Children of eight and up want a radio-controlled toy that does stunts and shoots. Our retail partners ask for a dart-firing twist tank with its own hand remote. It drives fast, turns on the spot, slides sideways, bends and rears its body, fires soft darts one after another and breathes water mist from its tail. The loaded darts should be in plain view, because they sell the toy from the shelf.

It is played with on hard floors, short carpet and dry paving. Children lean on it, press on the barrel and pull at the wheels. Parents charge it and fill it with tap water. They must be able to clear a jammed dart without tools, while cells stay behind doors that need one.

| Item | Target or limit |
|---|---|
| Volume | 100,000 sets a year |
| Car at rest, flat | at most 310 × 210 × 210 mm |
| Car and remote with cells | at most 1,100 g |
| Payload | 30 g of darts and water |
| Supply | 3.7 V, rechargeable |
| Mixed play per charge | 0.4 h |
| Top speed | at least 5 km/h |
| Ramp | 1 in 5 |
| Body lift when reared | at least 25 mm, held without power |
| Darts carried | at least 18 |
| Rate of fire | one a second |
| Dart's landing on a level floor | at least 1 m ahead |
| Dart energy | at most 0.2 J |
| Radio range | at least 15 m |
| Lean on the top | 110 N down |
| Press on the muzzle | 70 N down |
| Pull on a wheel | 90 N outward |
| Toy safety | EN 71-1 and ASTM F963, including projectiles |
| Factory cost of the set | at most 18 dollars |

**Design reasoning**

**What a leaning child does to the car**

I estimate the car at 731 g, or 7.2 N. The 1 in 5 ramp then needs 7.2 × 0.196 = 1.4 N plus rolling drag. Abuse is far worse. A 110 N lean on the turret, 21 mm behind the middle of a 191 mm wheelbase, puts 110 × 116.5 / 191 = 67 N on the rear axle. Pressing the muzzle with 70 N puts 68 N on the front one. Any joint that lets the body bend must carry that.

**One crankshaft bends both ends**

The hull hangs between two axle pods on ball necks, 43.5 mm inside the axles. Driving pitch and yaw separately takes four actuators, and each pitch drive would have to hold 68 N × 43.5 mm = 3.0 N m. No toy gear motor does that at this cost.

Instead, one shaft along the hull has a crank at each end. A lever from each pod reaches through a gimbal ring into its crank, so the pod sweeps a cone of 20° half angle. Flat and raised are dead centres, where weight makes no torque on the shaft. The lift is 43.5 × sin 40° = 28 mm.

If the whole car rose, the torque would peak at 7.2 N × 14 mm = 0.101 N m. The gear motor gives 0.11 N m at 30 rpm through 20:40 gears. A spring-loaded tooth clutch protects it. With 26 N on 30° flanks at 6 mm radius and a friction of 0.3 it slips at roughly 0.17 N m; I allow for 0.2 N m.

The lever sees 68 × 43.5 / 22.6 = 130 N at its ball. That bends its 4.2 × 7.6 mm section to about 82 MPa at the pod's first rib, 3 mm past the pivot. This is beyond ABS. The 4.1 mm neck behind the ball reaches about 100 MPa, which would leave no margin in damp PA6-GF30, and a pull on a wheel asks for about 240 MPa. So the lever is 17-4PH stainless steel, moulded as powder and sintered, which yields at about 650 MPa. It weighs 10 g, 8 g more than in nylon.

**Wheels that may slide sideways**

The pods yaw while the wheels stand on the floor, and plain tyres would scrub. Each 85 mm wheel therefore has free rollers, four in each of two rows. One row would leave 59° between treads and drop the car onto the hard rim. Two rows staggered by 45° leave 14°, a dip of 42.5 × (1 − cos 7.1°) = 0.3 mm. Left wheels driven against right ones turn the car on the spot.

With the twist stopped at a quarter turn, the front pair driven against the rear pair pushes the car sideways. Four wheels at 25 mN m give 2.35 N, of which sin 20° leaves 0.8 N. That suits hard floors only. Short carpet and paving stay open: they need more wheel torque, or the buyer must agree to leave them out for this stunt, which I have yet to ask. At a quarter turn the weight also pulls hardest, with up to 0.09 N m, and whether the gear motor holds that is to be tested.

Each wheel has a brushed 130 motor of 12,000 rpm. A single gear pair at 29.7:1 with an eight-tooth pinion would need a 119 mm gear, larger than the wheel. Two stages, 8:44 and 10:54, fit the pod and give 404 rpm, or 6.5 km/h. Greased moulded bearings replace ball bearings to hold the cost.

**Twenty-one darts, most in view**

A straight stack of 18 holders at 13.5 mm pitch is 243 mm tall and breaks the height limit. A rigid drum would fit, but its axle would stand some 16 mm above the turret's roof and take every knock. I choose a closed belt of 21 polypropylene holders that snap together, run through the turret and arch over it. Fingers on the hooks stop each hinge at 32°, so the arch stands yet gives when hit.

**One pin pushes the dart and steps the belt**

Air or a piston would leak through the dart, because I vent its head right through for safety. Two 25 mm flywheels with an 8 mm gap grip the 10 mm foam instead. Their rims run at π × 0.025 × 200 = 15.7 m/s. Even at that speed a 1 g dart carries only 0.12 J.

A crank pin on a 10 mm throw drives a pusher that carries the dart 15 mm, just past the flywheels' centre line. At the back of its circle the same pin meets a fin on a holder and moves the belt by one pitch. The 50:1 gear motor turns it at 220 × 20 / 62 = 71 rpm. The crank's 65 mN m gives 6.5 N at the pin. A sprocket with a leaf-spring detent holds the next dart on the bore.

**Mist without wetting the drives**

The rear pod holds a welded tank, and a wick feeds a piezo disc behind the nozzle. The pod floor has drains. Steady mist from tap water has still to be shown by trial. The front pod uses the same two shells, with a badge and a dark lens in the openings, which saves two moulds.

**Power through a small switch**

Four wheels, two flywheels, twist, feed and mist draw 2.4 + 1.2 + 0.3 + 0.4 + 0.45 = 4.75 A. The cheap slide switch is good for 0.5 A, so it only works the gate of a MOSFET. One protected 18650 cell of 1,200 mAh supplies everything in the car through a resettable fuse. The remote takes two AA cells.

The pods pitch and yaw but never roll round, so their leads pass through the gimbal rings and flex without winding up. Plugs on the main board free the pods and the turret.

**Mouldings for 100,000 sets**

At this volume nearly every plastic piece is injection moulded. Shells are ABS with 1.4 mm walls, drafted and parted at their rims. Meshing gears pair acetal with PA6. Axles and the twist shaft are 5 mm hexagon steel bar, which needs no keys.

**Assembly and service**

Wheels, pods, turret and remote are built as units. The pods and crankshaft drop into the hull bottom together. The gear motor, its cover and the board follow. The turret is screwed to the hull top, plugged in and closed down. The wheels follow, with one screw each, then the battery and the rest of the belt. A snap-on hatch opens the jam area, and a switch stops the flywheels while it is off. Captive screws lock both cell doors.

**Check against the brief**

Four changes asked for below are not yet in the model that follows: stronger ribs round the lever, a longer dart, closed necks and a faster feed. All four hold up its release.

| Target | Verdict |
|---|---|
| Size | Met: 276 × 184 × 185 mm; the belt settles about 15 mm lower |
| Mass | To be weighed: estimated 856 g, perhaps 990 g |
| Payload | To be tested with the necks closed: a loaded car of 866 g, less 200 g of wheels that stay down, needs 6.5 N × 14 mm = 0.09 N m of the 0.11 N m, so all friction in joints and necks must stay below 0.02 N m |
| Supply | Met: one 3.7 V cell, charged outside the car |
| Play time | To be tested in mixed play: 1.2 / 2.7 = 0.44 h driving and twisting, but 0.25 h with everything on |
| Speed | Met by gearing: 6.5 km/h |
| Ramp | To be tested, also on short carpet: drag must stay below 0.68 N, with 2.35 N against 1.4 N, or 1.67 N if the car weighs 866 g |
| Lift | Met for height: 28 mm. Holding is to be tested: raised is an unstable dead centre, so the gear motor's friction must hold about 0.01 N m if the crank stops 5° off |
| Darts | Met: 21 |
| Rate | Met at 3.7 V: 1.18 a second. Missed as the cell nears 3.0 V: 1.18 × 3.0 / 3.7 = 0.96, so the feed must be geared at least 5% faster |
| Landing | To be tested: from 102 mm up it needs 7 m/s |
| Dart energy | To be tested: 0.12 J for a 1 g dart at the rated rim speed. Left alone, it would be about 0.16 J on a full cell of 4.2 V, and more if the unloaded flywheels ran above their rated speed. So the controller counts the ripple in each flywheel motor's current, six to a turn, and holds the speed to 12,000 rpm on any cell, which keeps a 1 g dart at 0.12 J |
| Radio range | To be tested |
| Lean, 110 N | To be tested: lever neck at about 100 MPa, in steel that yields at about 650 MPa. The acetal gimbal ring takes 67 + 129 = 196 N, and its stress must be worked out before release |
| Muzzle, 70 N | To be tested: barrel neck at 10 MPa and the steel lever's neck at about 100 MPa, but neither the turret's foot nor the gimbal ring is worked out |
| Wheel pull, 90 N | Hub screw at 27 MPa. Missed if the hull is held: the clutch slips, the pod swings aside, and the lever then bends sideways at 153 N × 34.8 mm / 22.3 mm³, about 240 MPa. Its steel carries that, but the ABS ribs that hold it do not: this pull puts about 1,000 N on the nearer one, and only its lower half backs the lever: 1,000 / (2 × 3.8) = 132 MPa. They need at least four times the bearing area, and a seat that finds it between the neck's screws and leads has still to be worked out |
| Toy safety | Missed: the dart is 50 mm long, and a suction-cup dart must have 57 mm. The vented head may not count as one, but that is too thin for a choking risk: the dart must grow to at least 57 mm, and holders and feed must be laid out for it. Ahead, the flywheels end 0.8 mm from its tip; behind, 7 mm more takes the holders into the feed motor. The neck gap described below is a miss too |
| Cost | Not costed; served by one twist motor, shared pod shells, brushed motors and moulded bearings, while the two sintered steel levers add to it |

The neck gap can also pinch a finger. The clutch limits this to an estimated 45 to 65 N, still to be measured. The gap must be closed to fingers at every angle. A cover that follows the pod's whole sweep and does not pinch in its turn has still to be worked out; any drag this adds counts against the 0.02 N m left for joint friction. No shell joint is sealed, so puddles are out.

design.py (build123d, millimetres) builds the pieces and their assembly, and ends with product, the parts list, where each made piece names the folder of its shop programs. Its other words: bodies: what moves as one, the first standing still; joins: how the copies of a body hold; joints: a tree, each at 0 in the pose drawn; loops: pins that close a linkage; couples: gears, screws, belts and cables; followers: pushed along until they touch; rolls: how it runs on the floor; springs: their two ends; cables: drawn only; order: each copy with the way it comes from, and how far; show: about six seconds of the product at work; along: threaded on before the wire is fixed; beside: lies by the product; bends: pressed aside as the other moves; yearly: how many are made in a year; spec: the ratings, loads, sizes and flows of such a product; drives: what moves each axis; tools: tool points with their payload. Part 1 of 4:

FILE: design.py
"""Radio-controlled dart-firing twist tank with its remote. The barrel points to -x."""
import functools
import math

from build123d import *


# ---- mouldings and screws
WALL, RIB, WHEEL_WALL = 1.4, 1.2, 1.1
DRAFT, RIB_DRAFT = 1.5, 0.6
BLEND = 3                                    # edge radius of hull and pod noses
PLAY = 0.2                                   # on the diameter of a moulded bearing
SCREW_D, PILOT_D, CLEAR_D, WELL_D = 2.6, 2.05, 2.9, 5.6
BOSS_D, WELL_BOSS_D, NEST, SEAT = 5.4, 8.2, 1.2, 3
FINE_D, WIRE_D, POWER_D, AERIAL_L = 0.8, 0.9, 1.6, 31   # 28, 26 and 20 AWG, over the insulation
DOOR_THREAD, DOOR_SCREW_L, DOOR_NECK, DOOR_HOLE = 2.5, 8, 4.6, 2.2      # a door's necked screw is driven once through its tight hole, and cannot drop out
INSERT_D, INSERT_L, INSERT_FLOOR = 3.5, 4, 2.8       # its brass insert is set from inside, behind a floor

# ---- chassis
AXLE_X, AXLE_Z = 95.5, 42.5
NECK_X = 52                                  # centre of each ball neck
ARM = AXLE_X - NECK_X
CONE = 20                                    # half angle of the cone that a pod sweeps
BALL_R, BALL_RIB, BALL_BACK = 17.5, 1.5, 7
COLLAR_R, COLLAR_LIP = 21.5, 5
HEX = 5                                      # across flats of axles and twist shaft
HEX_TURN = 22.5                              # fits both rows of a wheel

# ---- wheels
WHEEL_Y, ROW, STAGGER = 73.25, 10.25, 45
WHEEL_R, ROLLER_AT, ROLLERS = AXLE_Z, 34, 4
TREAD_L, TREAD_RIBS, TREAD_GROOVE, TREAD_BAND = 22.6, 10, 0.7, 4
CORE_L, CORE_R = 28.6, 5.7
PIN_D, ROLLER_PIN_L = 2, 36
HUB_R, CAP_R, RIM_R, RIM_IN, GAP = 23.5, 16.5, 41, 32, 14.5
HEAD_H, SPOKE_H, SPOKE_W = 6.5, 5, 9
WHEEL_SCREW_R, WHEEL_SEAT = (10.5, 13), 4.1  # two radii in turn: the shells stack only with their hexagons in line
CARRIER_PEG, CARRIER_PEG_D, CARRIER_HOLE_AT, CARRIER_HOLE_D = 8, 2.6, 16.3, 10
AXLE_END, AXLE_L, AXLE_THREAD, AXLE_NOSE, AXLE_TAIL = 11, 76, 8, 4.4, 4.8
JOURNAL_D, BUSH_FLANGE, BUSH_L = 9, 1.2, 3
CLIP_Y, CLIP_T, GROOVE_D, GROOVE_W = 20.9, 0.7, 4, 0.75    # DIN 6799 4

# ---- gears
MODULE, SHIFT, BACKLASH, SPREAD = 0.5, 0.4, 0.08, 0.1
STUB = 0.8                                   # addendum of the shifted pinions; their wheels have long teeth
PINION_Z, BIG_Z, SMALL_Z, AXLE_GEAR_Z = 8, 44, 10, 54
N20_PINION_Z, TWIST_GEAR_Z, CRANK_GEAR_Z = 20, 40, 62
GEAR_Y, MOTOR_Y, MOTOR_X = 9.3, 23.3, -10.8
GEAR_HUB_D, GEAR_PIN_L, VENT_D = 8, 14, 3
CAN_D, CAN_FLAT, CAN_L, MOTOR_SHAFT = 20, 15, 25, 9.5      # 130 motor
CAN_TABS = (2, 11.6, 2 - CAN_L)                            # the tips of its solder tabs
N20_W, N20_H, N20_L, N20_SHAFT = 12, 10, 24, 10            # N20 gear motor
N20_BOSS_D, N20_TABS = 5, (4.2, 2)                         # behind its end cap: the bearing, and two tabs so far out and so long

# ---- pods: x points to the nose, the origin lies on the axle
POD_END, POD_COLLAR_R, POD_COLLAR_Y = 53.5, 22, 47.5
ARM_ROWS = [(10, 27, -24.3, 23), (49.5, 19, -21, 17)]      # y, front, back, height
ROUND_ARCH, FULL_ARCH = [0.12, (0.92, 0.36), (0.6, 0.8)], [0.03, (0.94, 0.53), (0.58, 0.9)]      # lean at the parting, then shares of width and height
NECK_W = 12.8
NOSE_W, NOSE_BACK, NOSE_TIP, NOSE_TOP, NOSE_BOTTOM = 19.2, -25, 32.5, 25, 27.2
LOUVRES = [23, 27.5, 32, 36.5]
FILLER_X, FILLER_D = -7, 9
SNOUT_W, SNOUT_H = 7.5, 5
POD_SCREWS = [(-17.7, 0), (10.5, 40), (10.5, -40), (-30.3, 8.6), (-30.3, -8.6)]      # the last two close the neck on the lever
DRAINS, DRAIN_D = (-9, 8, 18), 2
LEVER_L, LEVER_W, LEVER_H, LEVER_BALL = 24, 4.2, 7.6, 5
LEVER_RIBS, LEVER_RIB_T = (-24, -30.3), 2
GIMBAL_R, GIMBAL_PIN, YAW_PIN_END, PITCH_PIN_END = 12, 4, 20, 14.6
TANK_BACK, TANK_WING, TANK_FRONT, TANK_TOP, TANK_BOTTOM = -13, 14.6, 20, 11, -18
TANK_W, TANK_WING_W, TANK_WALL = 6.4, 10.8, 1.2
DISC_D, DISC_T, SEAL_D, SEAL_T, WICK_D = 16, 0.8, 18.4, 3, 5
PAD_X, PAD_T, PAD_W, PAD_H, WICK_L = -11.4, 3, 10.4, 27, 30.3

# ---- hull: the origin lies on the twist shaft
HULL_L, HULL_W, HULL_BOTTOM = 50, 35.5, 22
BULGE, BANDS = (-9, 29, 1.2), [(-3.5, 3.5, 2), (8, 21, 2)]                            # on the hull's sides: from, to, height
HULL_SCREWS = [(x, y) for x in (-42, 42) for y in (-26, 26)]
TURRET_X, SEAT_Z = 21, 29.5
PEDESTAL_SCREWS = [(x, y) for x in (-10, 10) for y in (-8, 8)]
PLUG_SLOT = (11.5, 3.25)                                                              # half sizes: the turret's plug goes through
BAY, DOOR_SCREW = (34, 14, 33, 17.5), (-41, 17)                                         # half length, from y, to y, tongue
DOOR_T, DOOR_EAR, EAR_T, LEDGE, TONGUE_W, TONGUE_L, DOOR_RIB = 1.5, 3.8, 1.4, 1, 6, 3, 4
PLUG_BAY, XT30 = (-21.1, 21.1, 8, 9.8), (10, 5.2, 10.2)                               # from x, to x, from y, roof; half an XT30 pair
CELL_D, CELL_L = 18.6, 67
TWIST_BEARING_X, TWIST_GEAR_X, TWIST_GEAR_T, TWIST_MOTOR_X = 22, 5.5, 7, 4
CLUTCH_CLIP_X, CLUTCH_TEETH, CLUTCH_R, CLUTCH_DEPTH, CLUTCH_FLANK = 17, 8, 7.5, 0.8, 30   # slips at about 0.2 N m
GEAR_WEB, WASHER_T, CLUTCH_LIFT = 2.4, 1.6, 1.3
SPRING_WIRE, SPRING_D, SPRING_COILS, SPRING_FREE = 1, 11, 7, 43.5                     # 26 N as fitted
COVER_Z, BOARD_Z, BOARD_T = 5, 13, 1.6
BOARD = (-32, 32, -30, 25)                                                            # it roofs both cranks, and the leads lie on it
BOARD_SCREWS = [(-16.2, 10.6), (16.2, 10.6), (-2, -25.6)]
PLUGS = {"power": (24, -26, 0, 2, 4.6), "front": (-17.6, -10.5, 90, 4, 2), "rear": (26.6, -10.5, 90, 4, 2), "twist": (-17, 1.5, 90, 4, 2),
         "mist": (25.8, 13, 90, 4, 2), "turret": (0, 13.5, 0, 10, 2), "switch": (26.6, -19.5, 0, 2, 2)}      # x, y, heading, pins, pitch
PLUG_H, PLUG_SIDES, PLUG_END = 8, (-2.8, 1.7), 1.95                                   # a mated JST PH pair, from its row of pins
AERIAL_PAD, POWER_SWITCH, HOME_SWITCH_Z = (-25.5, 16.6), (28, -21), -18.1
SWITCH_POLE_PITCH = 4.7                                                               # between the power switch's terminals
POWER_BODY, REMOTE_BODY = (12.7, 6.7, 6.4, 3.9, 2.2), (12, 6, 5.5, 3, 3)               # slide switches: length, width, height, knob, travel
DETECTOR_H, DETECTOR_TRAVEL = 7.3, 2

# ---- turret: heights count from the bore
BORE_Z = 102
TURRET_FRONT, TURRET_BACK, TURRET_TOP, TURRET_BOTTOM, TURRET_W = -25, 78.5, 23, -26, 32.5
TURRET_CORNER, TURRET_EDGE, TURRET_DRAFT, CHEEK_W = 14, 12, 1, 36
DRUM_X, DRUM_Z, DRUM_R, DRUM_W = 74, 15, 12.3, 31
MANTLET_X, BULKHEAD_X, MUZZLE_X, BRAKE_FROM, BRAKE_TO = -35, -23.5, -93, -84.5, -62
BARREL_R, BRAKE_AF, NECK_AF, LINER_R, MUZZLE_R, BORE_R, SPIGOT = 10.5, 24, 19, 7.7, 9.6, 6.2, 4
HATCH_FROM, HATCH_TO, HATCH_W, HATCH_H, HATCH_RIBS = 2, 46, 19, 6, (14, 25, 36)
JAM_DOOR = (3.5, 27.5, 12)                                                            # the opening under the hatch: from, to, half width
CATCH_X, CATCH_W, CATCH_DROP, CATCH_L, BARB = 19.5, 3, 6, 8.4, 0.65                   # its two arms catch under ribs of the roof
HATCH_PEGS, LID_SWITCH_Z, LID_PRESSED = [(36, 3.9, 2.2), (58.2, 3, 4.5)], 12.4, 1.2   # x, diameter, length; the long one presses a switch
TURRET_SCREWS = [(DRUM_X, DRUM_Z), (-2.6, 15.5), (51.3, 15.5), (3.4, -18.5), (71, -17.6)]
SPIGOT_L, SPIGOT_W, EAR = 26, 11, 2
FLY_X, FLY_Y, FLY_D, FLY_MOTOR_Z = -10.3, 16.5, 25, 7
CAGE_Z, TONGUE_X, TONGUE_Y = -10, (-9, -2), 30.4
CRANK_X, CRANK_Y, THROW, CRANK_PIN, PARKED = 42, -9.5, 10, 3, 56
CRANK_GEAR_LOW, CRANK_GEAR_T, CRANK_JOURNAL, CRANK_PIN_TOP = -18.2, 3.2, 7, -8.2
SLIDER_LOW, SLIDER_T, SLIDER_W, RUNNER, RAILS = -12.9, 2.4, 25.5, (-26, 10), (7, 61.5)
FORK, FORK_GAP, FORK_W, FORK_TOP = (-20.5, -4), 1.3, 4, -8.4                          # centres the holder by its middle fin before the dart moves
WINDOW_FRONT, WINDOW_TOP, NOTCH, TRACK_LOW = 1.65, 9, 4.9, -7.75                      # at the throat of the belt's window
FLARE, FLARE_FRONT, FLARE_TOP, FLARE_DOWN = 2, 3.2, 2, 0.6                            # how much wider its mouth is
HOLD_DOWNS, RAMP_FROM, DART_RAMP = [(12, 14), (39.6, 11)], 20, (2.9, 21.5)            # x, and how far from the middle they begin
FEED_MOTOR_X, FEED_MOTOR_Z, FEED_PINION_T = 62, -9, 4
POCKETS, SPROCKET_X, SPROCKET_Z, SPROCKET_R, SPROCKET_T, CAM_AF, CAM_T = 6, 39.8, 12.8, 9.6, 3.8, 7.5, 4.9
TOOTH_SLOT_W, TOOTH_SLOT_GAP = 5.5, 0.7                                               # the sprocket's teeth pass through the roof, under the hatch: half width, gap at each face
LEAF_L, LEAF_W, LEAF_T, LEAF_PRESS, LEAF_SPAN = 34, 3.2, 0.25, 0.4, 26

# ---- belt and darts
HOLDERS, PITCH, HINGE_Z = 21, 13.5, 5
HEADINGS = [0, 0, 0, 27, 57, 87, 114, 137, 153, 165, 175]
HOLDER_R, HOLDER_BORE, LIP_Z = 6.35, 5.15, -2.7            # the bore narrows from its mouth to the lip that stops the dart
HOLDER_FROM, HOLDER_MID, HOLDER_TO, TROUGH_TO = 10, 27.75, 44.5, 54.5
MID_FIN, REAR_FIN, FIN_T, FIN_Z = 3.5, 49.5, 1.6, -10
HINGE_PIN, HOOK_R, HOOK_L, LUG_L = 1.8, 2, 3, 11.6
BEND_STOP, STOP_L, STOP_R = 32, 3.6, 0.6     # a finger on each hook limits the bend, so that the arch stands
DART_X, DART_D, DART_L, TIP_L, DART_BORE = 3, 10, 50, 6, 4

# ---- remote: it lies on its back, the origin in its parting
REMOTE_AT, REMOTE_TOP, REMOTE_BOTTOM = (0, 185), 14, 17.5
REMOTE_EDGE = [(0, 47.5), (16, 45.5), (28, 38), (44, 35.8), (59, 32.5), (56, 23), (55.5, 13), (59.5, -18), (52, -47),
               (44, -49.5), (34, -44), (17, -45.5), (0, -47.5)]      # arcs: corner, middle, corner
AERIAL_TO = 65
STICK_X, STICK_Y, STICK_R = 29.5, 18, 10
PAIR_Y, PAIR_R, PAIR_OFF, MIST_Y, MIST_R = 11, 7, 3.9, -9, 3         # two half-round keys, and a small one
BUTTONS = {"fire": PAIR_Y + PAIR_OFF, "twist": PAIR_Y - PAIR_OFF, "mist": MIST_Y}
LAMP_Y, SLIDE_Y = 31, -23
REMOTE_SCREWS = [(48, 27), (-48, 27), (43, -37), (-43, -37)]
REMOTE_BOARD, REMOTE_BOARD_Z = (-42, 42, -30, 34), 2
REMOTE_BOARD_SCREWS = [(35, -3), (-35, -3), (13, 24), (-13, 24)]
AA_BAY, AA_DOOR_SCREW, AA_Y, AA_Z = (28, -33, -2.6, -17.8), (-35, -17.8), (-25.3, -10.3), -8.7
REMOTE_AERIAL_PAD, CELL_PADS = (-5, 31.5), (-17, -17.8, 90, 2, 4.6)    # x, y, heading, pins, pitch
REMOTE_BOARD_TOP, STICK_PIVOT, TACT_H, KEY_SEAT = REMOTE_BOARD_Z + BOARD_T, 5.5, 11, 3.4


def sin(a):
    return math.sin(math.radians(a))


def cos(a):
    return math.cos(math.radians(a))


def tan(a):
    return math.tan(math.radians(a))


def polar(r, a):
    return r * cos(a), r * sin(a)


def bearing(p, q):
    return math.degrees(math.atan2(q[1] - p[1], q[0] - p[0]))


def pin_at(plug, k):
    x, y, heading, pins, pitch = plug
    dx, dy = polar((k - (pins + 1) / 2) * pitch, heading)
    return x + dx, y + dy


def centres(z1, z2):
    return MODULE * (z1 + z2) / 2 + SPREAD


def meshed(at, teeth, turn, other_at, other_teeth):
    """The turn at which a second gear's gap faces the first one's tooth."""
    way = bearing(at, other_at)
    return way + 180 - (0.5 - (way - turn) * teeth / 360) * 360 / other_teeth


# ---- places that follow from the sizes
COMPOUND_X = (centres(SMALL_Z, AXLE_GEAR_Z) ** 2 - centres(PINION_Z, BIG_Z) ** 2 + MOTOR_X ** 2) / (2 * MOTOR_X)
COMPOUND_Z = -math.sqrt(centres(SMALL_Z, AXLE_GEAR_Z) ** 2 - COMPOUND_X ** 2)
TWIST_CRANK_X, TWIST_THROW = NECK_X - LEVER_L * cos(CONE), LEVER_L * sin(CONE)
TWIST_CHEEK, TWIST_SHAFT_L, LENS_FLANGE = TWIST_BEARING_X + 1.2, 2 * (TWIST_BEARING_X + 5), NOSE_TIP - WALL - 0.95
TWIST_MOTOR_Y = -centres(N20_PINION_Z, TWIST_GEAR_Z)
CLUTCH_X = TWIST_GEAR_X + TWIST_GEAR_T
SPRING_L = CLUTCH_X - GEAR_WEB + CLUTCH_CLIP_X - WASHER_T
FEED_MOTOR_Y = CRANK_Y - math.sqrt(centres(N20_PINION_Z, CRANK_GEAR_Z) ** 2 - (FEED_MOTOR_X - CRANK_X) ** 2)
BUSH_Y, GROOVE_Z = POD_END + 0.1, CLIP_Y - (WHEEL_Y + AXLE_END - AXLE_L)
THROAT, MOUTH = SLIDER_W + PLAY, CHEEK_W + 0.6
LEAF_X, LEAF_Z = SPROCKET_X - CAM_T + 0.3 + LEAF_W / 2, SPROCKET_Z + CAM_AF / 2 - LEAF_PRESS
YOKE_X = CRANK_X + THROW * cos(PARKED)
PARK_X, PARK_Y, PARK_Z = CRANK_X + THROW + RUNNER[1] + 0.7, SLIDER_W - 1.5, SLIDER_LOW + SLIDER_T / 2
PEDESTAL_H = BORE_Z + TURRET_BOTTOM - AXLE_Z - SEAT_Z


# ======================================================================= drafted features

def post(x, y, tip, root, d, draft=RIB_DRAFT):
    """A boss or cored hole along Z: d at its tip, growing toward its root."""
    high, at = abs(root - tip), Plane((x, y, tip), x_dir=(1, 0, 0), z_dir=(0, 0, root - tip))
    return Solid.make_cone(d / 2, d / 2 + high * tan(draft), high, at) if draft else Solid.make_cylinder(d / 2, high, at)


def rod(a, b, d):
    way = Vector(b) - Vector(a)
    return Solid.make_cylinder(d / 2, way.length, Plane(a, z_dir=way))


def grown(points, by):
    """A polygon with each side moved outward."""
    hand = math.copysign(1, sum(p[0] * q[1] - q[0] * p[1] for p, q in zip(points, points[1:] + points[:1])))
    out = []
    for before, p, after in zip(points[-1:] + points[:-1], points, points[1:] + points[:1]):
        m, n = polar(hand, bearing(before, p) - 90), polar(hand, bearing(p, after) - 90)
        f = by / (1 + m[0] * n[0] + m[1] * n[1])
        out.append((p[0] + f * (m[0] + n[0]), p[1] + f * (m[1] + n[1])))
    return out


def between(points, z, others, other_z):
    """The flat-sided solid between two outlines whose sides are parallel."""
    top, foot = [(*p, z) for p in points], [(*p, other_z) for p in others]
    sides = [(top[k - 1], top[k], foot[k], foot[k - 1]) for k in range(len(top))]
    return Solid(Shell([Face(Wire.make_polygon(corners)) for corners in (top, foot, *sides)]))


def pad(points, tip, root, draft=RIB_DRAFT):
    """A flat-sided pad or pocket along Z: the outline at its tip, growing toward its root."""
    return between(points, tip, grown(points, abs(root - tip) * tan(draft)), root)


def rib(x0, x1, y0, y1, tip, root, draft=RIB_DRAFT):
    return pad([(x0, y0), (x1, y0), (x1, y1), (x0, y1)], tip, root, draft)


def ngon(across, sides, turn=0):
    return [polar(across / 2 / cos(180 / sides), turn + 360 * k / sides) for k in range(sides)]


def both(points):
    """An outline from its half at +y."""
    return points + [(x, -y) for x, y in reversed(points) if y]


def turned(profile, axis=Axis.Z):
    """A solid of revolution from (radius, place along the axis)."""
    out = Vector(1, 0, 0) if abs(axis.direction.Z) > 0.5 else Vector(0, 0, -1)
    return Solid.revolve(Face(Wire.make_polygon([axis.position + out * r + axis.direction * h for r, h in profile])), 360, axis)


def hex_hole(z0, z1, turn=0, play=0.15):
    return pad(ngon(HEX + play, 6, turn), z0, z1, 0)


def lead_in(z, d, way, size=0.4):
    """The chamfer at the mouth of a bore that runs from z along way."""
    return turned([(0, z), (d / 2 + size, z), (d / 2 - 0.2, z + way * (size + 0.2)), (0, z + way * (size + 0.2))])


def upper(solid):
    return solid.split(Plane.XY, Keep.TOP)


def faceted(facets, inset):
    """The convex half body above z = 0 that the facets bound, each through three points and mirrored in y, with blended edges."""
    stock = Solid.make_box(240, 240, 80, Plane((-120, -120, -9)))
    for corners in facets:
        a, b, c = (Vector(p) for p in corners)
        normal = (b - a).cross(c - a).normalized()
        normal *= math.copysign(1, normal.dot(a))
        for m in (1, -1) if abs(normal.Y) > 1e-6 else (1,):
            n = Vector(normal.X, m * normal.Y, normal.Z)
            stock = stock.split(Plane(n * (normal.dot(a) - BLEND), z_dir=n), Keep.BOTTOM)
    return upper(stock.offset_3d(None, BLEND - inset, kind=Kind.ARC))


def along_y(p, q):
    """The facet across the body through two points (x, z) of its side view."""
    return (p[0], 0, p[1]), (q[0], 0, q[1]), (p[0], 1, p[1])


def upright(p, q):
    """The drafted facet on two points (x, y) of the parting."""
    lean = polar(10 * tan(DRAFT), bearing(p, q) + 90)
    way = -math.copysign(1, lean[0] * p[0] + lean[1] * p[1])
    return (*p, 0), (*q, 0), (p[0] + way * lean[0], p[1] + way * lean[1], 10)


def screw_bosses(places, roof):
    """Bosses that reach past the parting into their mates, and their pilot holes."""
    return [post(x, y, -NEST, roof, BOSS_D) for x, y in places], [post(x, y, 7, -NEST, PILOT_D - 0.14) for x, y in places]


def screw_wells(places, roof):
    """The mates of those bosses, and their nests, clearance holes and wells."""
    holes = [h for x, y in places for h in (post(x, y, NEST, -1, BOSS_D + PLAY), post(x, y, 0, SEAT, CLEAR_D, 0), post(x, y, SEAT, roof, WELL_D))]
    return [post(x, y, 0, roof, WELL_BOSS_D) for x, y in places], holes


def within(solids, skin):
    return [s for solid in solids for s in (solid & skin).solids()]


def joined(*solids, less=()):
    with BuildPart() as part:
        add(list(solids))
        if less:
            add(list(less), mode=Mode.SUBTRACT)
    return part.part


def gear_face(teeth, shift=0.0, addendum=1.0):
    """Involute teeth, 20 degrees, with a tooth on +X."""
    pitch_r = MODULE * teeth / 2
    base, root = pitch_r * cos(20), pitch_r + MODULE * (shift - 1.25)
    tip = pitch_r + MODULE * (shift + addendum)

    def half(r):
        pressure = math.acos(min(base / r, 1))
        thick = MODULE * (math.pi / 2 + 2 * shift * tan(20)) - BACKLASH / 2
        return math.degrees(thick / (2 * pitch_r) + tan(20) - math.radians(20) - math.tan(pressure) + pressure)

    low = max(base, root)
    flank = [(r, half(r)) for r in (low, low + 0.45 * (tip - low), tip)]
    foot = [(root, flank[0][1])] if low > root else []
    edges = []
    for k in range(teeth):
        at = 360 * k / teeth
        rise, fall = ([polar(r, at + way * a) for r, a in foot + flank] for way in (-1, 1))
        edges += [Edge.make_three_point_arc(*side[-3:]) for side in (rise, fall)]
        edges += [Edge.make_line(*side[:2]) for side in (rise, fall) if foot]
        edges += [Edge.make_line(rise[-1], fall[-1]), Edge.make_line(fall[0], polar(root, at + 360 / teeth - flank[0][1]))]
    return Face(Wire(edges))


def teeth(count, z0, z1, shift=0.0, addendum=1.0):
    return Solid.extrude(Pos(0, 0, z0) * gear_face(count, shift, addendum), (0, 0, z1 - z0))


def n20_flat(d, z0, z1):
    """A D shaft or its bore, the flat toward -Y."""
    return post(0, 0, z0, z1, d, 0) & rib(-d, d, 0.5 - d / 2, d, z0, z1, 0)


def can_face(play=0.0):
    """The section of a 130 motor, flats facing X."""
    with BuildSketch() as section:
        Circle((CAN_D + play) / 2)
        Rectangle(CAN_FLAT + play, 2 * CAN_D, mode=Mode.INTERSECT)
    return section.face()


# ======================================================================= wheels (z along the axle)

def half_row(hub_h, inset):
    """Hub, spokes and rim heads of half a roller row, from the plane of its pins."""
    band = [(RIM_R - inset, 0)] if inset else [(RIM_R + 0.4, 0), (RIM_R + 0.35, 2), (RIM_R - 0.15, 2.3)]      # round the middle of each head
    rim = turned([(RIM_IN + inset, 0), *band, (RIM_R - 0.3 - inset, HEAD_H - 2 - inset / 2), (RIM_R - 2 - inset / 2, HEAD_H - inset), (RIM_IN + 0.3 + inset, HEAD_H - inset)])
    edge = GAP + HEAD_H * tan(1) + inset
    head = rim & rib(edge, 50, edge, 50, HEAD_H + 1, 0, 1)
    spoke = rib(HUB_R - 4, RIM_IN + 3, inset - SPOKE_W / 2, SPOKE_W / 2 - inset, SPOKE_H - inset, 0, DRAFT).rotate(Axis.Z, STAGGER)
    with BuildPart() as row:
        add(post(0, 0, hub_h - inset, 0, 2 * (HUB_R - inset), DRAFT))
        with PolarLocations(0, ROLLERS):
            add(head)
            add(spoke)
    return row.part


@functools.cache
def row_shell(hub_h):
    with BuildPart() as shell:
        add(half_row(hub_h, 0))
        add(half_row(hub_h, WHEEL_WALL), mode=Mode.SUBTRACT)
        with PolarLocations(0, ROLLERS):
            add(rod((ROLLER_AT, -ROLLER_PIN_L / 2 - 0.1, 0), (ROLLER_AT, ROLLER_PIN_L / 2 + 0.1, 0), PIN_D + 0.04), mode=Mode.SUBTRACT)
    return shell.part


def spoke_ribs():
    """Two ribs along each spoke, and the arc that they meet on its head."""
    top, r = HEAD_H + 0.6, RIM_IN + 4.6
    arc = turned([(r - 1.3, HEAD_H - 0.2), (r + 1.3, HEAD_H - 0.2), (r + 0.5, top), (r - 0.5, top)]) & rib(GAP + 2.5, 50, GAP + 2.5, 50, top + 1, 0, 1)
    ribs = [rib(start, end, y - 0.4, y + 0.4, top - 0.2, root, 14).rotate(Axis.Z, STAGGER)
            for y in (-2.6, 2.6) for start, end, root in ((HUB_R - 1.3, RIM_IN + 0.4, SPOKE_H - 0.3), (RIM_IN, r, HEAD_H - 0.4))]
    return [solid.rotate(Axis.Z, 90 * k) for solid in (arc, *ribs) for k in range(ROLLERS)]


def wheel_screws(turn):
    return [polar(WHEEL_SCREW_R[k % 2], turn + 90 * k) for k in range(4)]


def make_wheel_face():
    """Its four bosses pass through both carriers and nest in the back; their ribs bear on the carriers."""
    hub_h, cap_h, floor, tip = 5.8, 7.3, WHEEL_WALL - ROW, -ROW - WHEEL_WALL - NEST
    with BuildPart() as face:
        add(row_shell(hub_h))
        add(spoke_ribs())
        add(turned([(0, hub_h - 1), (CAP_R, hub_h - 1), (CAP_R - 0.2, 8.5), (CAP_R - 1.8, 8.5), (CAP_R - 2, cap_h), (0, cap_h)]))
        add(post(0, 0, cap_h - WHEEL_WALL, 0, 2 * (CAP_R - 1.8), DRAFT), mode=Mode.SUBTRACT)
        with PolarLocations(0, 20):
            add([pad(both([(4.6, 0.3), (CAP_R - 1, 0.75)]), cap_h + 0.8, cap_h - 0.2), rib(CAP_R + 1.6, HUB_R - 2, -1.5, 1.5, hub_h + 1.1, hub_h - 0.2, 5)])
        add([post(x, y, tip, cap_h - 0.5, BOSS_D) for x, y in wheel_screws(HEX_TURN)])
        add([rib(r - 0.45, r + 0.45, -3.8, 3.8, floor, cap_h - 0.5).rotate(Axis.Z, HEX_TURN + 90 * k) for k, r in enumerate(2 * WHEEL_SCREW_R)])
        add(post(0, 0, AXLE_END - ROW, cap_h - 0.5, WELL_BOSS_D))
        add([post(x, y, 5.6, tip, PILOT_D - 0.28) for x, y in wheel_screws(HEX_TURN)], mode=Mode.SUBTRACT)
        add([post(0, 0, AXLE_END - ROW + 2, 9, WELL_D), post(0, 0, 0, 9, CLEAR_D, 0)], mode=Mode.SUBTRACT)
    return face.part


def make_wheel_carrier():
    """Its peg enters a hole of its twin; four large holes lighten its hub."""
    holes = [(*at, BOSS_D + 0.3) for at in wheel_screws(-HEX_TURN)] + [(*polar(CARRIER_PEG, HEX_TURN + a), CARRIER_PEG_D + PLAY) for a in (90, -90)]
    holes += [(*polar(CARRIER_HOLE_AT, 45 + 90 * k - HEX_TURN), CARRIER_HOLE_D) for k in range(4)]
    with BuildPart() as carrier:
        add(row_shell(ROW))
        add([post(0, 0, ROW - 3, ROW - 0.5, JOURNAL_D), post(*polar(CARRIER_PEG, HEX_TURN), ROW + 0.9, ROW - 0.5, CARRIER_PEG_D)])
        add([hex_hole(0, ROW, -HEX_TURN), *[post(x, y, 0, ROW, d, 0) for x, y, d in holes]], mode=Mode.SUBTRACT)
    return carrier.part


def make_wheel_back():
    hub_h, thrust = 7, WHEEL_Y - ROW - BUSH_Y - BUSH_FLANGE
    with BuildPart() as back:
        add(row_shell(hub_h))
        add(spoke_ribs())
        add(turned([(HUB_R - 4.2, hub_h - 0.3), (HUB_R - 2.2, hub_h - 0.3), (HUB_R - 2.4, hub_h + 1.2), (HUB_R - 4, hub_h + 1.2)]))
        add([post(x, y, WHEEL_WALL - ROW, hub_h - 0.5, WELL_BOSS_D) for x, y in wheel_screws(HEX_TURN)])
        add([post(0, 0, thrust, hub_h - 0.5, JOURNAL_D + 2.6), post(0, 0, thrust - 2.9, hub_h - 0.5, JOURNAL_D)])
        add([post(x, y, WHEEL_SEAT - ROW, 9, WELL_D) for x, y in wheel_screws(HEX_TURN)], mode=Mode.SUBTRACT)
        add([hole for x, y in wheel_screws(HEX_TURN) for hole in (post(x, y, -ROW, 0, CLEAR_D, 0), post(x, y, WHEEL_WALL + NEST - ROW, -ROW, BOSS_D + PLAY))], mode=Mode.SUBTRACT)
        add(hex_hole(0, thrust, HEX_TURN), mode=Mode.SUBTRACT)
    return back.part


def make_axle_bush():
    """Slides on the axle and turns with it in the pod's end wall."""
    r = JOURNAL_D / 2
    with BuildPart() as bush:
        add(turned([(0, BUSH_FLANGE), (r + 1.5, BUSH_FLANGE), (r + 1.5, 0), (r, 0), (r, 0.4 - BUSH_L), (r - 0.4, -BUSH_L), (0, -BUSH_L)]))
        add([hex_hole(-BUSH_L, BUSH_FLANGE, play=0.1), lead_in(-BUSH_L, HEX + 0.4, 1)], mode=Mode.SUBTRACT)
    return bush.part


def core_radius(z):
    return CORE_R - abs(z) * tan(RIB_DRAFT)


def make_roller_core():
    end, bore = CORE_L / 2, (PIN_D + PLAY) / 2
    with BuildPart() as core:
        with BuildSketch(Plane.XZ):
            half = [(CORE_R, 0), (core_radius(end - 1.2), end - 1.2), (5, end - 0.3), (4.65, end - 0.3), (4.5, 1), (2.4, 1), (2.2, end), (bore + end * tan(RIB_DRAFT), end)]
            Polygon(*half, (bore, 0), *[(r, -z) for r, z in reversed(half[1:])], align=None)
        revolve(axis=Axis.Z)
    return core.part


def barrel_section(under, half_length):
    """A roller's outline follows the wheel's circle."""
    def r(z):
        return math.sqrt(WHEEL_R ** 2 - z * z) - ROLLER_AT - under

    with BuildSketch(Plane.XZ) as section:
        with BuildLine():
            ThreePointArc((r(half_length), half_length), (r(0), 0), (r(half_length), -half_length))
            Polyline((r(half_length), -half_length), (core_radius(half_length), -half_length), (CORE_R, 0), (core_radius(half_length), half_length), (r(half_length), half_length))
        make_face()
    return section.sketch


def make_roller_tread():
    end = TREAD_L / 2
    with BuildPart() as grooves:
        with PolarLocations(0, TREAD_RIBS):
            add([pad(both([(5, 0.75), (10, 1.5)]), z0, z1, 0) for z0, z1 in ((-end, -TREAD_BAND - 0.7), (0.7 - TREAD_BAND, TREAD_BAND - 0.7), (TREAD_BAND + 0.7, end))])
        revolve(barrel_section(TREAD_GROOVE, end), Axis.Z, mode=Mode.SUBTRACT)
        Cylinder(CORE_R + 0.3, TREAD_L, mode=Mode.SUBTRACT)
    with BuildPart() as tread:
        revolve(barrel_section(0, end), Axis.Z)
        add(grooves.part, mode=Mode.SUBTRACT)
    return tread.part


def make_roller_pin():
    with BuildPart() as pin:
        Cylinder(PIN_D / 2, ROLLER_PIN_L)
    return pin.part


def hex_bar(length):
    with BuildPart() as bar:
        with BuildSketch():
            RegularPolygon(HEX / 2, 6, major_radius=False)
        extrude(amount=length)
    return bar.part


def clip_groove(z):
    return turned([(GROOVE_D / 2, z), (HEX, z), (HEX, z + GROOVE_W), (GROOVE_D / 2, z + GROOVE_W)])


def end_chamfer(z, d, way):
    """What is turned off a bar's end at z; the bar runs on along way."""
    return turned([(d / 2, z), (HEX, z), (HEX, z + way * (HEX - d / 2))])


def make_axle():
    with BuildPart() as axle:
        add(hex_bar(AXLE_L))
        add([post(0, 0, AXLE_L, AXLE_L - AXLE_THREAD, 2.5, 0), post(0, 0, AXLE_L, AXLE_L - AXLE_THREAD - 2, 2.05, 0)], mode=Mode.SUBTRACT)
        add([clip_groove(GROOVE_Z), end_chamfer(0, AXLE_NOSE, 1), end_chamfer(AXLE_L, AXLE_TAIL, -1)], mode=Mode.SUBTRACT)
    return axle.part


# ======================================================================= wheel drives

def make_pinion():
    with BuildPart() as pinion:
        add(teeth(PINION_Z, 0, 4.5, SHIFT, STUB))
        Cylinder(0.975, 20, mode=Mode.SUBTRACT)      # pressed on the knurled 2 mm shaft of a 130 motor
    return pinion.part


def make_compound_gear():
    with BuildPart() as gear:
        add([teeth(SMALL_Z, 0, 4, SHIFT, STUB), teeth(BIG_Z, 4, 6.5, -SHIFT, 1.1)])
        add(post(0, 0, -0.3, 0, 3.8, 0))      # thrust collar: it keeps the big wheel off the axle gear
        add(turned([(3, 6.5), (3.3, 5.5), (8.7, 5.5), (9, 6.5)]), mode=Mode.SUBTRACT)
        Cylinder(PIN_D / 2 + 0.06, 20, mode=Mode.SUBTRACT)
    return gear.part


def make_axle_gear():
    """Pressed on until the axle's nose meets the floor of its bore."""
    hub_end, floor = 5, WHEEL_Y + AXLE_END - AXLE_L - GEAR_Y
    with BuildPart() as gear:
        add(teeth(AXLE_GEAR_Z, 0, 3.5, -SHIFT, 1.2))
        add(turned([(4.6, 3.5), (4.9, 1.8), (10.9, 1.8), (11.2, 3.5)]), mode=Mode.SUBTRACT)
        add([post(0, 0, 0, -2.2, GEAR_HUB_D, 0), post(0, 0, hub_end, 3.5, GEAR_HUB_D)])
        add([hex_hole(floor, hub_end, play=-0.06), lead_in(hub_end, HEX + 0.2, -1), post(0, 0, -2.2, floor, VENT_D, 0)], mode=Mode.SUBTRACT)
    return gear.part


def n20_pinion(width):
    """The flat drives it; a rib of the housing keeps it on the shaft."""
    with BuildPart() as pinion:
        add(teeth(N20_PINION_Z, 0, width))
        add(n20_flat(2.96, 0, width), mode=Mode.SUBTRACT)      # D shaft of an N20 gear motor
    return pinion.part


def make_twist_pinion():
    return n20_pinion(TWIST_GEAR_T)


def make_feed_pinion():
    return n20_pinion(FEED_PINION_T)


# ======================================================================= pods

def oval(front, back, high, at, ahead=ROUND_ARCH, behind=FULL_ARCH):
    """Half a rounded section, with a crease at the parting."""
    points = [(front, 0), *[(u * front, v * high) for u, v in ahead[1:]], (0, high), *[(u * back, v * high) for u, v in behind[:0:-1]], (back, 0)]
    ways = [at.y_dir - at.x_dir * ahead[0], -at.y_dir - at.x_dir * behind[0]]
    arch = Edge.make_spline([at.from_local_coords(p) for p in points], ways)
    return Wire([arch, Edge.make_line(arch @ 1, arch @ 0)])


def pod_arm(inset):
    return Solid.make_loft([oval(front - inset, back + inset, high - inset, Plane.XZ.offset(-y - (inset if y > 20 else 0))) for y, front, back, high in ARM_ROWS], ruled=True)


def nose_facets(top):
    plan = [(NOSE_BACK, 0), (NOSE_BACK, NOSE_W), (7, NOSE_W), (27.5, 14), (NOSE_TIP, 8), (NOSE_TIP, 0)]
    if top:
        side = [(31.8, 6), (24.5, 16), (3, NOSE_TOP), (-19, NOSE_TOP), (-24.6, 21)]
        shoulders = [((-20, 18.6, 20.5), (0, 18.6, 20.5), (0, 14, NOSE_TOP)), ((3, 18.6, 19.5), (3, 13.5, NOSE_TOP), (24.5, 10.5, 16))]
    else:
        side = [(32.2, 11), (26.5, 21), (12, NOSE_BOTTOM), (-17, NOSE_BOTTOM), (-24.4, 18.5)]
        shoulders = [((4, 18.6, 22), (12, 9.5, NOSE_BOTTOM), (26.5, 8, 21))]
    return [*map(upright, plan, plan[1:]), *map(along_y, side, side[1:]), *shoulders]


@functools.cache
def pod_skin(top, inset):
    """Half a pod, solid, standing on its parting."""
    r, ball = POD_COLLAR_R - inset, BALL_R - BALL_RIB - inset
    collar = turned([(0, POD_COLLAR_Y + 1.2 * inset), (r - 7, POD_COLLAR_Y + 1.2 * inset - 1.5), (r, POD_COLLAR_Y + 1.2 * inset), (r, POD_END + 1), (0, POD_END + 1)], Axis.Y)
    arm = (pod_arm(inset) + upper(collar)) & rib(-40, 40, -5, POD_END - inset - 0.4, 38, 0)
    waist = Plane.YZ.offset(-ARM + 3)
    neck = Solid.extrude(Face(oval(NECK_W - inset, inset - NECK_W, (13.2 if top else 9.3) - inset, waist, behind=ROUND_ARCH)), (ARM + NOSE_BACK + 2, 0, 0))
    with BuildPart() as skin:
        add(faceted(nose_facets(top), inset))
        add([arm, arm.mirror(Plane.XZ), neck, upper(Solid.make_sphere(ball, Plane((-ARM, 0, 0), x_dir=(0, 0, -1), z_dir=(1, 0, 0))))])
    return skin.part


def ball_ribs():
    """The grid on the ball of the neck."""
    crust = upper(Solid.make_sphere(BALL_R, Plane((-ARM, 0, 0), x_dir=(0, 0, -1), z_dir=(1, 0, 0))))
    grid = [rib(-ARM - 20, -ARM + 13.5, y - 0.55, y + 0.55, BALL_R + 1, 0) for y in (-11.5, -7.5, -3.6, 3.6, 7.5, 11.5)]
    grid += [rib(-ARM + x - 0.55, -ARM + x + 0.55, -20, 20, BALL_R + 1, 0) for x in (3.6, 8)]
    return within(grid, crust)


def arm_panels():
    """The raised panel on the front of each arm."""
    panel = pad([(17.5, 27), (30, 27), (30, 45), (15, 45)], 25, 0, DRAFT) & pod_arm(-0.6)
    return [panel, panel.mirror(Plane.XZ)]


def pod_half(top):
    """Shell, seats and bulkheads that both halves of a pod have, standing on the parting."""
    roof, step = 30, -6.4
    low = COMPOUND_Z if top else -COMPOUND_Z
    bosses, holes = (screw_bosses if top else screw_wells)(POD_SCREWS, roof)
    fittings, seats = bosses, []
    for s in (1, -1):
        y_gear, y_face, y_tail = s * (GEAR_Y - 1.3), s * (MOTOR_Y - WALL / 2 - 0.1), s * (MOTOR_Y + CAN_L + 1.1)
        fittings += [rib(step + (-1.5 if top else 0.1), 6.5, y_gear - 0.8, y_gear + 0.8, 0, roof),
                     rib(-12.6, step + (-0.1 if top else 1.5), y_gear - 0.8, y_gear + 0.8, low, roof),
                     rib(-15.5, 5.5, y_face - 0.6, y_face + 0.6, 0, roof),
                     pad([(4.1, y_face), (5.3, y_face), (10.3, s * 38.2), (9.1, s * 38.2)], 0, roof),      # takes a pull on the wheel from the axle's clip
                     rib(-17.2, -4.4, y_tail - 0.7, y_tail + 0.7, 0, roof),
                     rib(-ARM - 3.6, -ARM + 3.6, s * (GIMBAL_R + 0.2), s * 17, 0, 17)]
        seats += [rod((0, s * 6, 0), (0, s * (GEAR_Y + 1), 0), GEAR_HUB_D + PLAY), rod((0, s * 20, 0), (0, s * 25, 0), 6.6),
                  rod((0, s * 50, 0), (0, s * 55, 0), JOURNAL_D + PLAY),
                  rod((MOTOR_X, s * 20, 0), (MOTOR_X, s * 25, 0), 6.04), rod((MOTOR_X, s * 47, 0), (MOTOR_X, s * 50.5, 0), 10.04),
                  rod((COMPOUND_X, s * 7.5, low), (COMPOUND_X, s * 10, low), PIN_D + 0.04)]
        if top:      # a finger reaches down and keeps the gear pin's outer end in its slot
            fittings += [rib(COMPOUND_X - 0.1, -5.5, s * 18.3, s * 19.9, low + 0.3, roof), rib(-7.6, -6.4, s * 19, y_face, 3.5, roof)]
            seats += [rod((COMPOUND_X, s * 17, low), (COMPOUND_X, s * 21, low), PIN_D + 0.04)]
        else:
            fittings += [rib(-13, -6, s * 16.1, s * 17.5, low - 2, roof), rib(-22, -5, s * 35, s * 36.4, 2, roof)]
            seats += [rod((COMPOUND_X, s * 15, low), (COMPOUND_X, s * 19, low), PIN_D + 0.04),
                      rib(COMPOUND_X - 1.02, COMPOUND_X + 1.02, s * 15, s * 19, low, low - 2.5, 0),
                      Solid.extrude(Plane.XZ.offset(-s * 33) * Pos(MOTOR_X, 0) * can_face(0.1), (0, s * 5, 0))]
    wide = 3.3 if top else NECK_W + 1      # the leads pass between the upper ribs and the screw bosses
    fittings += [rib(x - LEVER_RIB_T / 2, x + LEVER_RIB_T / 2, -wide, wide, 0, roof) for x in LEVER_RIBS]
    if top:      # a T-shaped rib bears on the lever beside the pivot, and runs on over the lever's lug to the first screw's boss
        fittings += [rib(-ARM + 3, x, -y, y, LEVER_H / 2 + 0.02, roof) for x, y in ((LEVER_RIBS[1], LEVER_RIB_T / 2), (-ARM + 3 + LEVER_RIB_T, wide))]
        fittings += [rib(LEVER_RIBS[1], POD_SCREWS[0][0] - SCREW_D / 2, -LEVER_RIB_T / 2, LEVER_RIB_T / 2, LEVER_H / 2 + 2, roof)]
    seats += [rib(LEVER_RIBS[1] - 2, LEVER_RIBS[0] + 1.5, -LEVER_W / 2 - 0.03, LEVER_W / 2 + 0.03, LEVER_H / 2 + 0.02, -1, 0),
              rod((-ARM, -PITCH_PIN_END - 0.1, 0), (-ARM, PITCH_PIN_END + 0.1, 0), GIMBAL_PIN + PLAY)]
    slot_end = -ARM + (2.6 if top else 13.4)
    with BuildPart() as half:
        add(pod_skin(top, 0))
        add(ball_ribs() + arm_panels())
        if top:
            add(pod_trim())
        add(pod_skin(top, WALL), mode=Mode.SUBTRACT)
        add(within(fittings, pod_skin(top, WALL / 2) + Solid.make_box(50, 90, 14, Plane((-34, -45, -14)))))
        add(seats + holes, mode=Mode.SUBTRACT)
        add([rib(-ARM - 30, -ARM - BALL_BACK, -25, 25, 0, 25, DRAFT), rib(-ARM - 20, slot_end, -2.3, 2.3, 9.6, 25), snout_hole()], mode=Mode.SUBTRACT)
    return half.part


def pod_trim():
    """Louvres, shield and filler ring of a pod's top."""
    fins = within([rib(-19, 7 - 2 * k, y - 0.7, y + 0.7, 30, 0) for k, y in enumerate(LOUVRES)], pod_arm(-1.2))
    shield = pad(both([(4.5, 11), (17, 9), (22, 6), (24, 2.5)]), 30, 12, DRAFT) & faceted(nose_facets(True), -0.8)
    ring = turned([(0, NOSE_TOP - 1), (8, NOSE_TOP - 1), (7.4, NOSE_TOP + 1), (0, NOSE_TOP + 1)]).moved(Pos(FILLER_X, 0, 0))
    return [*fins, *[f.mirror(Plane.XZ) for f in fins], shield, ring]


def snout_outline(grow=0.0):
    return grown([(SNOUT_W, 0), (2, SNOUT_H), (-2, SNOUT_H), (-SNOUT_W, 0), (-2, -SNOUT_H), (2, -SNOUT_H)], grow)


def snout_hole():
    return Plane.YZ * pad(snout_outline(0.15), NOSE_TIP - 5, NOSE_TIP + 2, 0)


def make_pod_top():
    with BuildPart() as shell:
        add(pod_half(True))
        add(post(FILLER_X, 0, NOSE_TOP - 3, NOSE_TOP + 2, FILLER_D + PLAY, 0), mode=Mode.SUBTRACT)
    return shell.part


def make_pod_bottom():
    rests = [rib(x - RIB / 2, x + RIB / 2, -3.5, 3.5, -TANK_BOTTOM, 30) for x in (-4, 12)]
    with BuildPart() as shell:
        add(pod_half(False))
        add(within(rests, pod_skin(False, WALL / 2)))
        add([post(x, 0, -TANK_BOTTOM, NOSE_BOTTOM + 1, DRAIN_D, 0) for x in DRAINS], mode=Mode.SUBTRACT)
        mirror(about=Plane.XY, mode=Mode.REPLACE)
    return shell.part


def make_gimbal():
    """Its ring lies across the neck."""
    with BuildPart() as gimbal:
        add(turned([(GIMBAL_R, 0), (GIMBAL_R - 0.1, 2.1), (GIMBAL_R - 2.9, 2.1), (GIMBAL_R - 3, 0), (GIMBAL_R - 2.9, -2.1), (GIMBAL_R - 0.1, -2.1)]))
        r, foot = GIMBAL_PIN / 2, GIMBAL_R - 1.5
        for axis, end in ((Axis.X, PITCH_PIN_END), (Axis.Y, YAW_PIN_END)):
            add([turned([(0, s * foot), (r, s * foot), (r, s * (end - 0.3)), (r - 0.3, s * end), (0, s * end)], axis) for s in (1, -1)])
    return gimbal.part


def make_twist_lever():
    """From the pod's ribs through the gimbal to the crank; moulded as steel powder and sintered."""
    h, tip = LEVER_H / 2, Vector(-LEVER_L * cos(CONE), -LEVER_L * sin(CONE))
    inner, outer = LEVER_RIBS[1] + ARM + LEVER_RIB_T / 2 + 0.2, LEVER_RIBS[0] + ARM - LEVER_RIB_T / 2 - 0.2
    heel = outer + LEVER_RIB_T + 0.2
    stem = Vector(cos(CONE), sin(CONE))
    side = Vector(-stem.Y, stem.X)
    neck = tip + stem * 5.6
    with BuildPart() as lever:
        with BuildSketch():
            Polygon((heel, h), (outer, h), (outer, h + 1.6), (inner, h + 1.6), (inner, h), (-h * tan(CONE / 2), h), tuple(neck + side * 2.3)[:2],
                    tuple(neck - side * 2.3)[:2], (h * tan(CONE / 2), -h), (inner, -h), (inner, -h - 1.6), (outer, -h - 1.6), (outer, -h), (heel, -h), align=None)
        extrude(amount=LEVER_W / 2, both=True)
        add(Solid.make_cone(1.55, LEVER_W / 2 - 0.02, 6, Plane(tip, x_dir=side, z_dir=stem)))
        with Locations(tip):
            Sphere(LEVER_BALL / 2)
    return lever.part


def make_badge():
    with BuildPart() as badge:
        add(turned([(0, 2.6), (2.2, 2.2), (3.6, 1), (4.4, 1), (4.8, 1.6), (5.8, 1.6), (6.3, 0), (FILLER_D / 2 + 0.05, 0), (FILLER_D / 2 + 0.05, -2.6), (3.3, -2.6), (3.1, -0.3), (1.8, 0.8), (0, 1.1)]))
    return badge.part


def snout(root):
    """The stretched hexagon that shows in a pod's nose, along Z."""
    return pad(snout_outline(), NOSE_TIP + 0.6, root)


def make_nose_lens():
    with BuildPart() as lens:
        add([snout(LENS_FLANGE), pad(snout_outline(0.9), LENS_FLANGE - 1.2, LENS_FLANGE)])
        add(pad(snout_outline(-1.3), NOSE_TIP - 0.7, LENS_FLANGE - 2), mode=Mode.SUBTRACT)
        add(turned([(0, NOSE_TIP), (2.4, NOSE_TIP), (2.3, NOSE_TIP + 0.9), (1.4, NOSE_TIP + 1.5), (0, NOSE_TIP + 1.7)]))
    return lens.part



def tank_plan(inset=0.0):
    return grown(both([(TANK_BACK, TANK_W), (TANK_WING, TANK_W), (TANK_WING, TANK_WING_W), (TANK_FRONT, TANK_WING_W)]), -inset)

def make_tank():
    depth = TANK_TOP - TANK_BOTTOM
    lean = depth * tan(RIB_DRAFT)
    with BuildPart() as tank:
        add(pad(tank_plan(lean), TANK_BOTTOM, TANK_TOP))
        add(Plane.YZ * rib(0.4 - TANK_WING_W, TANK_WING_W - 0.4, -TANK_WING_W, TANK_TOP, TANK_FRONT, TANK_FRONT - 1, 0))      # square face for the seal
        add([rod((TANK_FRONT - 0.5, *at), (TANK_FRONT + 1.2, *at), 2) for at in (polar(SEAL_D / 2 + 2.3, 45 + 90 * k) for k in range(4))])      # locate the nozzle
        add(pad(tank_plan(lean + TANK_WALL), TANK_BOTTOM + TANK_WALL, TANK_TOP), mode=Mode.SUBTRACT)
        add(rod((TANK_FRONT - 3, 0, 0), (TANK_FRONT + 1, 0, 0), WICK_D), mode=Mode.SUBTRACT)
    return tank.part


def make_tank_lid():
    with BuildPart() as lid:
        add(pad(tank_plan(), TANK_TOP + TANK_WALL, TANK_TOP, 0))
        add(pad(tank_plan(TANK_WALL + 0.1), TANK_TOP - 0.8, TANK_TOP))
        add([post(FILLER_X, 0, NOSE_TOP + 1, TANK_TOP + 1, FILLER_D - 0.05)])
        add(post(FILLER_X, 0, TANK_TOP - 1, NOSE_TOP + 1, 6.1), mode=Mode.SUBTRACT)
    return lid.part


def make_fill_plug():
    """Its pinhole lets air into the tank and is too fine for water to run out."""
    with BuildPart() as plug:
        add(turned([(0.35, 3.8), (5.4, 3.8), (6, 3.2), (6.2, 0), (3.5, 0), (3.4, -4.4), (2.8, -5), (1.8, -5), (1.7, 2), (0.4, 2)]))
    return plug.part


def make_disc_seal():
    """Its lips hold the disc's rim; drawn 0.5 thicker than its room."""
    r, mid = SEAL_D / 2, SEAL_T / 2
    with BuildPart() as seal:
        add(turned([(6.6, -0.25), (r - 0.6, -0.25), (r, 0.4), (r, SEAL_T - 0.4), (r - 0.6, SEAL_T + 0.25), (6.6, SEAL_T + 0.25), (7, mid + DISC_T / 2), (DISC_D / 2, mid + DISC_T / 2), (DISC_D / 2, mid - DISC_T / 2), (7, mid - DISC_T / 2)]))
        add(rib(-1.1, 1.1, 6, r + 1, mid + DISC_T / 2, SEAL_T + 1), mode=Mode.SUBTRACT)      # the leads leave through the dry lip; the wet one is whole
    return seal.part


def make_nozzle():
    """Its bore widens outward, so that drops run out of the pod."""
    front = TANK_FRONT + SEAL_T
    with BuildPart() as nozzle:
        add([post(0, 0, front + TANK_WALL, TANK_FRONT, SEAL_D + 2.3), snout(front + 1)])
        add([post(0, 0, front, TANK_FRONT, SEAL_D + 0.3), post(0, 0, front, NOSE_TIP + 1, 5.6, 4)], mode=Mode.SUBTRACT)
        add(rib(-1, 1, SEAL_D / 2 - 1, SEAL_D, front - 0.1, TANK_FRONT - 1), mode=Mode.SUBTRACT)      # way out for the disc's leads
    return nozzle.part


# ======================================================================= hull

def hull_facets(top):
    plan = [(-HULL_L, 0), (-HULL_L, 33), (-37, HULL_W), (37, HULL_W), (HULL_L, 31), (HULL_L, 0)]
    if top:
        side = [(-HULL_L, 22.5), (-30, 26.5), (-6, 28.5), (30, 27.5), (HULL_L, 22.5)]
        shoulders = [((-HULL_L, 34, 13.5), (0, 35, 19), (0, 27.5, 25)), ((0, 35, 19), (23, 35, 20.5), (23, 28, 25.5)), ((23, 35, 20.5), (HULL_L, 33, 17), (23, 28, 25.5)),
                     ((-HULL_L, 9, 22.5), (-6, 15, 28.5), (-6, 28, 24.6)), ((-6, 15, 28.5), (30, 17, 27.5), (30, 28, 25.3))]
    else:
        side = [(-HULL_L, 21.8), (-46, HULL_BOTTOM + 2), (-33, HULL_BOTTOM + 2), (HULL_L, HULL_BOTTOM - 0.3)]
        shoulders = [((-HULL_L, 35, 17.5), (HULL_L, 35, 18), (0, 30, HULL_BOTTOM + 0.6))]
    return [*map(upright, plan, plan[1:]), *map(along_y, side, side[1:]), *shoulders]


def side_plates(x0, x1, high, top, inset=0.0):
    """A bevelled plate on each side of the hull."""
    e, y, tall = inset * tan(22.5), HULL_W + high - inset, (18.6 if top else 17) - high / 2 - 0.7 * inset
    plate = pad([(x0 + e, y), (x1 - e, y), (x1 - e + 5, y - 5), (x0 + e - 5, y - 5)], 0, 25, -DRAFT)
    plate = plate.split(Plane((0, y, tall), z_dir=(0, sin(20), cos(20))), Keep.BOTTOM)
    return [plate, plate.mirror(Plane.XZ)]


@functools.cache
def hull_skin(top, inset):
    """Half the hull, solid, standing on its parting."""
    end, r = NECK_X + COLLAR_LIP - inset, COLLAR_R - inset
    collars = [upper(turned([(0, s * (HULL_L - 5)), (r, s * (HULL_L - 5)), (r, s * (end - 2.5)), (r - 1.4, s * (end - 0.5)), (0, s * (end + 3))], Axis.X)) for s in (1, -1)]
    with BuildPart() as skin:
        add(faceted(hull_facets(top), inset))
        add(collars + side_plates(*BULGE, top, inset))
        if top:
            add(turned([(0, 21), (29 - 1.4 * inset, 21), (22.5 - inset / 2, SEAT_Z - inset), (0, SEAT_Z - inset)]).moved(Pos(TURRET_X, 0, 0)))
    return skin.part


def hull_half(top):
    """Shell, side bands, sockets and screw bosses that both halves of the hull have."""
    roof = 32
    bosses, holes = (screw_bosses if top else screw_wells)(HULL_SCREWS, roof)
    bands = [plate for band in BANDS for plate in side_plates(*band, top)]
    sockets = [Solid.make_sphere(BALL_R + 0.5, Plane((s * NECK_X, 0, 0), x_dir=(0, 0, -1), z_dir=(1, 0, 0))) for s in (1, -1)]
    mouths = [rod((s * (NECK_X + 4), 0, 0), (s * (NECK_X + 12), 0, 0), 2 * BALL_R + 0.4) for s in (1, -1)]
    with BuildPart() as half:
        add(hull_skin(top, 0))
        add(bands)
        add(hull_trim() if top else rib(-BAY[0] - LEDGE - RIB, BAY[0] + LEDGE + RIB, BAY[2] - 4, BAY[2] + WALL, HULL_BOTTOM, 16))      # below, a skirt covers the door's edge
        add(hull_skin(top, WALL), mode=Mode.SUBTRACT)
        add(sockets + mouths, mode=Mode.SUBTRACT)
        pads = [post(s * NECK_X, 0, BALL_R + 0.5, roof, GIMBAL_PIN + 3) for s in (1, -1)]
        if top:      # an arch in each collar takes the hull's load onto the gimbal's pin
            pads += [rib(s * NECK_X - 1.4, s * NECK_X + 1.4, -COLLAR_R, COLLAR_R, 0, roof) - rod((s * (NECK_X - 3), 0, 0), (s * (NECK_X + 3), 0, 0), 2 * BALL_R + 0.8) for s in (1, -1)]
        add(within(bosses + pads, hull_skin(top, WALL / 2) + Solid.make_box(96, 60, 2, Plane((-48, -30, -2)))))
        add(holes + [post(s * NECK_X, 0, YAW_PIN_END + PLAY, BALL_R - 1, GIMBAL_PIN + PLAY, 0) for s in (1, -1)], mode=Mode.SUBTRACT)
    return half.part


def hull_trim():
    """Spine, diamond, vents and intakes on the hull's deck, the straps over its shoulders, and a stud on each broad band."""
    spine, diamond = pad(both([(-47, 5), (-36, 9), (-8, 12)]), 32, 20, DRAFT), pad(both([(-40, 0), (-25, 5.5), (-14, 0)]), 32, 20, DRAFT)
    vents = [pad([(x, s * 14), (x + 2, s * 14), (x + 7, s * 21), (x + 5, s * 21)], 32, 18) for x in (-38, -31, -24) for s in (1, -1)]
    intakes = [pad([(-10, s * 10), (-6, s * 10), (-6, s * 22), (-15, s * 22)], 32, 18, DRAFT) for s in (1, -1)]
    x0, x1, high = BANDS[1]
    straps = [rib(x0, x1, s * 22, s * (HULL_W + 0.4), 32, 16) for s in (1, -1)]
    face = HULL_W + high - 11.5 * tan(DRAFT)
    studs = [rod(((x0 + x1) / 2, s * (face - 1), 11.5), ((x0 + x1) / 2, s * (face + 0.18), 11.5), 4) for s in (1, -1)]
    reliefs = [([spine, *vents, *straps], 0.7), (intakes, 0.95), ([diamond], 1.4)]
    return [solid for solids, high in reliefs for solid in within(solids, faceted(hull_facets(True), -high))] + studs


def pedestal_screws():
    return [(TURRET_X + x, y) for x, y in PEDESTAL_SCREWS]


def plug_slot(z0, z1):
    """The way for the turret's plug and leads."""
    return rib(-PLUG_SLOT[0], PLUG_SLOT[0], -PLUG_SLOT[1], PLUG_SLOT[1], z0, z1, 0)


def make_hull_top():
    cup = SEAT_Z - NEST
    with BuildPart() as shell:
        add(hull_half(True))
        add([post(x, y, cup - WALL, SEAT_Z - 1, WELL_BOSS_D + 0.4) for x, y in pedestal_screws()])
        add([hole for x, y in pedestal_screws() for hole in (post(x, y, cup, SEAT_Z + 1, BOSS_D + PLAY), post(x, y, cup - 2, cup + 1, CLEAR_D, 0))], mode=Mode.SUBTRACT)
        add(plug_slot(SEAT_Z - 3, SEAT_Z + 1).moved(Pos(TURRET_X, 0, 0)), mode=Mode.SUBTRACT)
    return shell.part
